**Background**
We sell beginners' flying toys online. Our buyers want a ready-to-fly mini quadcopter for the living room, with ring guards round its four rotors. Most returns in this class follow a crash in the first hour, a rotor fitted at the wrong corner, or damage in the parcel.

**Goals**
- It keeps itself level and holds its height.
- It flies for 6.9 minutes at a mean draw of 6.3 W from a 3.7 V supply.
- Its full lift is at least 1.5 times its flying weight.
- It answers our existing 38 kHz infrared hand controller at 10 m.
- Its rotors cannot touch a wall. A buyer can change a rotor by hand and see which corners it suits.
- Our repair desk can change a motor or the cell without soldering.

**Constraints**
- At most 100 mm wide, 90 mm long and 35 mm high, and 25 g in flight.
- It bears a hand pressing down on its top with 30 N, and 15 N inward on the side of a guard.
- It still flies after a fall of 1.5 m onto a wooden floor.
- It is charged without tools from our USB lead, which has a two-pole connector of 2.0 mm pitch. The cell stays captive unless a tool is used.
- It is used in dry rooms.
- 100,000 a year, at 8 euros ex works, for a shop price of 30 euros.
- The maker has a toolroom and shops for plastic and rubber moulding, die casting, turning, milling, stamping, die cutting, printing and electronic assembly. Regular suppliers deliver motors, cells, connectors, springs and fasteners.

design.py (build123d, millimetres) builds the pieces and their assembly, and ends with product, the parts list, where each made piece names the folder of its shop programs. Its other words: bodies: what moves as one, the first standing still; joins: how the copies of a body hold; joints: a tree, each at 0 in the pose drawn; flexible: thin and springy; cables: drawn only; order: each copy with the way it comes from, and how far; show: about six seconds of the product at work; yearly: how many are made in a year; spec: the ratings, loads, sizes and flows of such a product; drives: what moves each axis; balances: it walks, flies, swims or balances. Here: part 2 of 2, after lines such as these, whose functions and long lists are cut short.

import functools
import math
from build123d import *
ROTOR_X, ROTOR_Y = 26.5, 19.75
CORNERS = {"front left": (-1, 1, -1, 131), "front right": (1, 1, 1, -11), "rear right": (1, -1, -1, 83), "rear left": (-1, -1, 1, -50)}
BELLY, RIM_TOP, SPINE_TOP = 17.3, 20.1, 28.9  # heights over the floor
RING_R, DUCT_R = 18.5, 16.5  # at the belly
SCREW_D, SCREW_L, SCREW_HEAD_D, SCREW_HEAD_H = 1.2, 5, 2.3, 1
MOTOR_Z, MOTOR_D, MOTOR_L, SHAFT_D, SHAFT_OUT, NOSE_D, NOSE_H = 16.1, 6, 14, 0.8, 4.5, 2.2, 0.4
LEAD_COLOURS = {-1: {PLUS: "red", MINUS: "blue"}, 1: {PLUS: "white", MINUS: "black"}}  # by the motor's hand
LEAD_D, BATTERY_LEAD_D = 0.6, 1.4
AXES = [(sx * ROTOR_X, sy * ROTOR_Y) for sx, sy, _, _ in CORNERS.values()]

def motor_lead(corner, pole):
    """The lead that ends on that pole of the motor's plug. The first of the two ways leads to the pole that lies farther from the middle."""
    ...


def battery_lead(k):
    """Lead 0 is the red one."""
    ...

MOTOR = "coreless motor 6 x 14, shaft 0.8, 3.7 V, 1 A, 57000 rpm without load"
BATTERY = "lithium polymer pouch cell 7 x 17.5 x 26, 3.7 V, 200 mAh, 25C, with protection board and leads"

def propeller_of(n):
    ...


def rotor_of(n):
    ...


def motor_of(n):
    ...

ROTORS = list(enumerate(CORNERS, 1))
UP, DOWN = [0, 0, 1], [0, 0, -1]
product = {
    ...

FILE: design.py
    "pieces": {
        "Frame": {"folder": "frame", "material": "PP", "finish": "#e8283a plastic"},
        "Belly cover": {"folder": "belly_cover", "material": "PP", "finish": "#e8283a plastic", "flexible": True},  # 0.8 thick: leaf and plate are springs
        "Propeller clockwise": {"folder": "propeller_clockwise", "material": "PP", "finish": "black plastic"},
        "Propeller anticlockwise": {"folder": "propeller_anticlockwise", "material": "PP", "finish": "black plastic"},
        "Flight board": {"folder": "flight_board", "material": "FR4", "finish": "green"},
        "Barometer pad": {"folder": "barometer_pad", "material": "foam", "finish": "black foam"},
        "Motor can": {"bought": MOTOR, "material": "steel, nickel plated", "finish": "nickel", "grams": 0.72},
        "Motor magnet": {"bought": MOTOR, "material": "neodymium magnet", "finish": "nickel", "grams": 0.6},
        "Motor bush": {"bought": MOTOR, "material": "sintered bronze", "finish": "bronze", "grams": 0.012},
        "Motor cap black": {"bought": MOTOR, "material": "PA6", "finish": "black plastic", "grams": 0.04},
        "Motor cap white": {"bought": MOTOR, "material": "PA6", "finish": "white plastic", "grams": 0.04},
        "Motor brush": {"bought": MOTOR, "material": "silver alloy spring wire", "finish": "silver", "grams": 0.001},
        "Motor shaft": {"bought": MOTOR, "material": "stainless steel", "finish": "steel", "grams": 0.07},
        "Motor coil": {"bought": MOTOR, "material": "copper", "finish": "copper", "grams": 0.25},
        "Motor commutator": {"bought": MOTOR, "material": "copper on plastic", "finish": "copper", "grams": 0.02},
        "Motor plug": {"bought": "Pico-EZmate 1.2 plug, two poles, 2.5 A", "material": "PA6", "finish": "white plastic", "grams": 0.02},
        "Motor socket": {"bought": "Pico-EZmate 1.2 surface-mount socket 78171-0002, two poles, 2.5 A", "material": "PA6", "finish": "black plastic", "grams": 0.03},
        "Battery cell": {"bought": BATTERY, "material": "foil pouch, lithium polymer", "finish": "silver foil", "grams": 4.8},
        "Battery head": {"bought": BATTERY, "material": "circuit board under tape", "finish": "black plastic", "grams": 0.5},
        "Battery plug": {"bought": "PH 2.0 plug, two poles, 4.5 A", "material": "PA6", "finish": "white plastic", "grams": 0.1},
        "Battery socket": {"bought": "PH 2.0 upright socket, two solid pins, 4.5 A", "material": "PA6", "finish": "white plastic", "grams": 0.12},
        "Infrared receiver": {"bought": "infrared receiver TSOP38238, 38 kHz, 2.5 to 5.5 V, three sleeved leads", "material": "epoxy", "finish": "black plastic", "grams": 0.2},
        "Screw": {"bought": f"TAPPING {SCREW_D}x{SCREW_L}"},
    },
    "bodies": {"frame": ["Frame-1"], **{f"{corner} rotor": [propeller_of(n), *rotor_of(n)] for n, corner in ROTORS}},
    "joins": [*[[f"Motor can-{n}", "Frame-1", "press"] for n, _ in ROTORS],
              *[[propeller_of(n), f"Motor shaft-{n}", "press"] for n, _ in ROTORS],
              ["Battery socket-1", "Flight board-1", "solder"], ["Infrared receiver-1", "Flight board-1", "solder"],
              *[[f"Motor socket-{n}", "Flight board-1", "solder"] for n, _ in ROTORS],
              *[[f"Motor plug-{n}", f"Motor socket-{n}", "press"] for n, _ in ROTORS],
              ["Barometer pad-1", "Flight board-1", "glue"],  # self-adhesive, round the sensor; drawn as cut, before the well squeezes it by a third
              ["Battery plug-1", "Battery socket-1", "press"]],  # held by friction, and pulled by hand to switch off and to charge
    # The battery is shut in by its cage and two stops, and the leaf keeps it from rattling. It is charged in place, and slides out once the cover is off
    "joints": [{"name": corner, "type": "hinge", "on": "frame", "moves": f"{corner} rotor", "at": [*AXES[n - 1], MOTOR_Z], "axis": [0, 0, CORNERS[corner][2]]} for n, corner in ROTORS],
    # Direct drive, 0.6 mN m per ampere, 1.9 A stalled. At full throttle a rotor takes 1 A and lifts about 10 g at 29,000 rpm; the craft hovers at 22,000 rpm
    "drives": [{"joint": corner, "by": [f"Motor can-{n}", f"Motor shaft-{n}"], "rated": 0.00055, "peak": 0.0011, "speed": 174000, "brake": False} for n, corner in ROTORS],
    "balances": True,
    # Rails. VBAT: from the cell (5 A) through its two leads, plug and socket J1 (4.5 A), 3.7 V, 1.6 A in hover, 3.9 A at full throttle; the cell's own board cuts off a short. +3V0: from regulator U4, 3.0 V, 15 mA.
    # Motors (front left, front right, rear right, rear left), 1 A and 1.9 A stalled: by two leads and a keyed plug each to sockets J2 to J5 (2.5 A). Red or white is on pin 1, VBAT;
    # blue or black on pin 2, which switches Q1 to Q4 (5.7 A each) pull down through 50 milliohm shunts R13 to R16; flyback diodes D1 to D4. U1 reads the shunts at pins 8, 15, 13 and 10.
    # Inertial sensor U2 and barometer U3: +3V0, on the board, I2C to controller U1. Infrared receiver U5: +3V0 through R5 to its pin 3, and from its pin 1 to U1 pin 27.
    # Lamps D5 to D7 are switched by U1. The battery's plug is the only switch. U1's firmware ramps the motors up, shortens their pulses to keep the sum under 4.4 A, and stops them
    # when one is stalled for 0.2 s, the signal is lost, or R1 and R2 show a flat cell; it is no part of this design
    "cables": [*[{"d": LEAD_D, "finish": f"{colour} plastic", "through": motor_lead(corner, pole)} for corner, (_, _, hand, _) in CORNERS.items() for pole, colour in LEAD_COLOURS[hand].items()],
               {"d": BATTERY_LEAD_D, "finish": "#e8502e rubber", "through": battery_lead(0)},
               {"d": BATTERY_LEAD_D, "finish": "black rubber", "through": battery_lead(1)}],
    # each motor's plug and leads are threaded through its pod first; the plugs come on the leads of motors and battery
    "order": [{"put": ["Frame-1"]},
              *[{"put": motor_of(n), "from": UP, "travel": 22} for n, _ in ROTORS],
              {"group": "electronics", "steps": [{"put": ["Flight board-1"]}, {"put": [f"Motor socket-{n}" for n, _ in ROTORS], "from": DOWN, "travel": 6},
                                                 {"put": ["Battery socket-1", "Infrared receiver-1"], "from": DOWN, "travel": 6}, {"put": ["Barometer pad-1"], "from": UP, "travel": 6}]},
              {"put": ["@electronics"], "from": DOWN, "travel": 28},
              {"put": [f"Motor plug-{n}" for n, _ in ROTORS], "from": DOWN, "travel": 24},
              {"group": "belly", "steps": [{"put": ["Belly cover-1"]}, {"put": ["Battery cell-1", "Battery head-1"], "from": [0, -1, 0], "travel": 30}]},
              {"put": ["@belly"], "from": DOWN, "travel": 52},
              {"put": ["Screw-1", "Screw-2"], "from": DOWN, "travel": 68},
              {"put": [propeller_of(n) for n, _ in ROTORS], "from": UP, "travel": 34},
              {"put": ["Battery plug-1"], "from": DOWN, "travel": 66}],
    "show": [{"light": True, "seconds": 0.5}, {"move": {corner: 720 for corner in CORNERS}, "seconds": 2}, {"move": {corner: 3600 for corner in CORNERS}, "seconds": 3.5, "steady": True}],
    "spec": {"size": [90, 77, 30], "grams": 21, "volts": 3.7, "watts": 6.3, "run_hours": 0.115,
             "loads": [{"on": "Frame-1", "newtons": 30, "way": DOWN, "at": [0, 0, SPINE_TOP]},  # a hand on the spine
                       {"on": "Frame-1", "newtons": 15, "way": [-1, 0, 0], "at": [ROTOR_X + RING_R, ROTOR_Y, BELLY + 1]}]},  # a ring against a wall
}
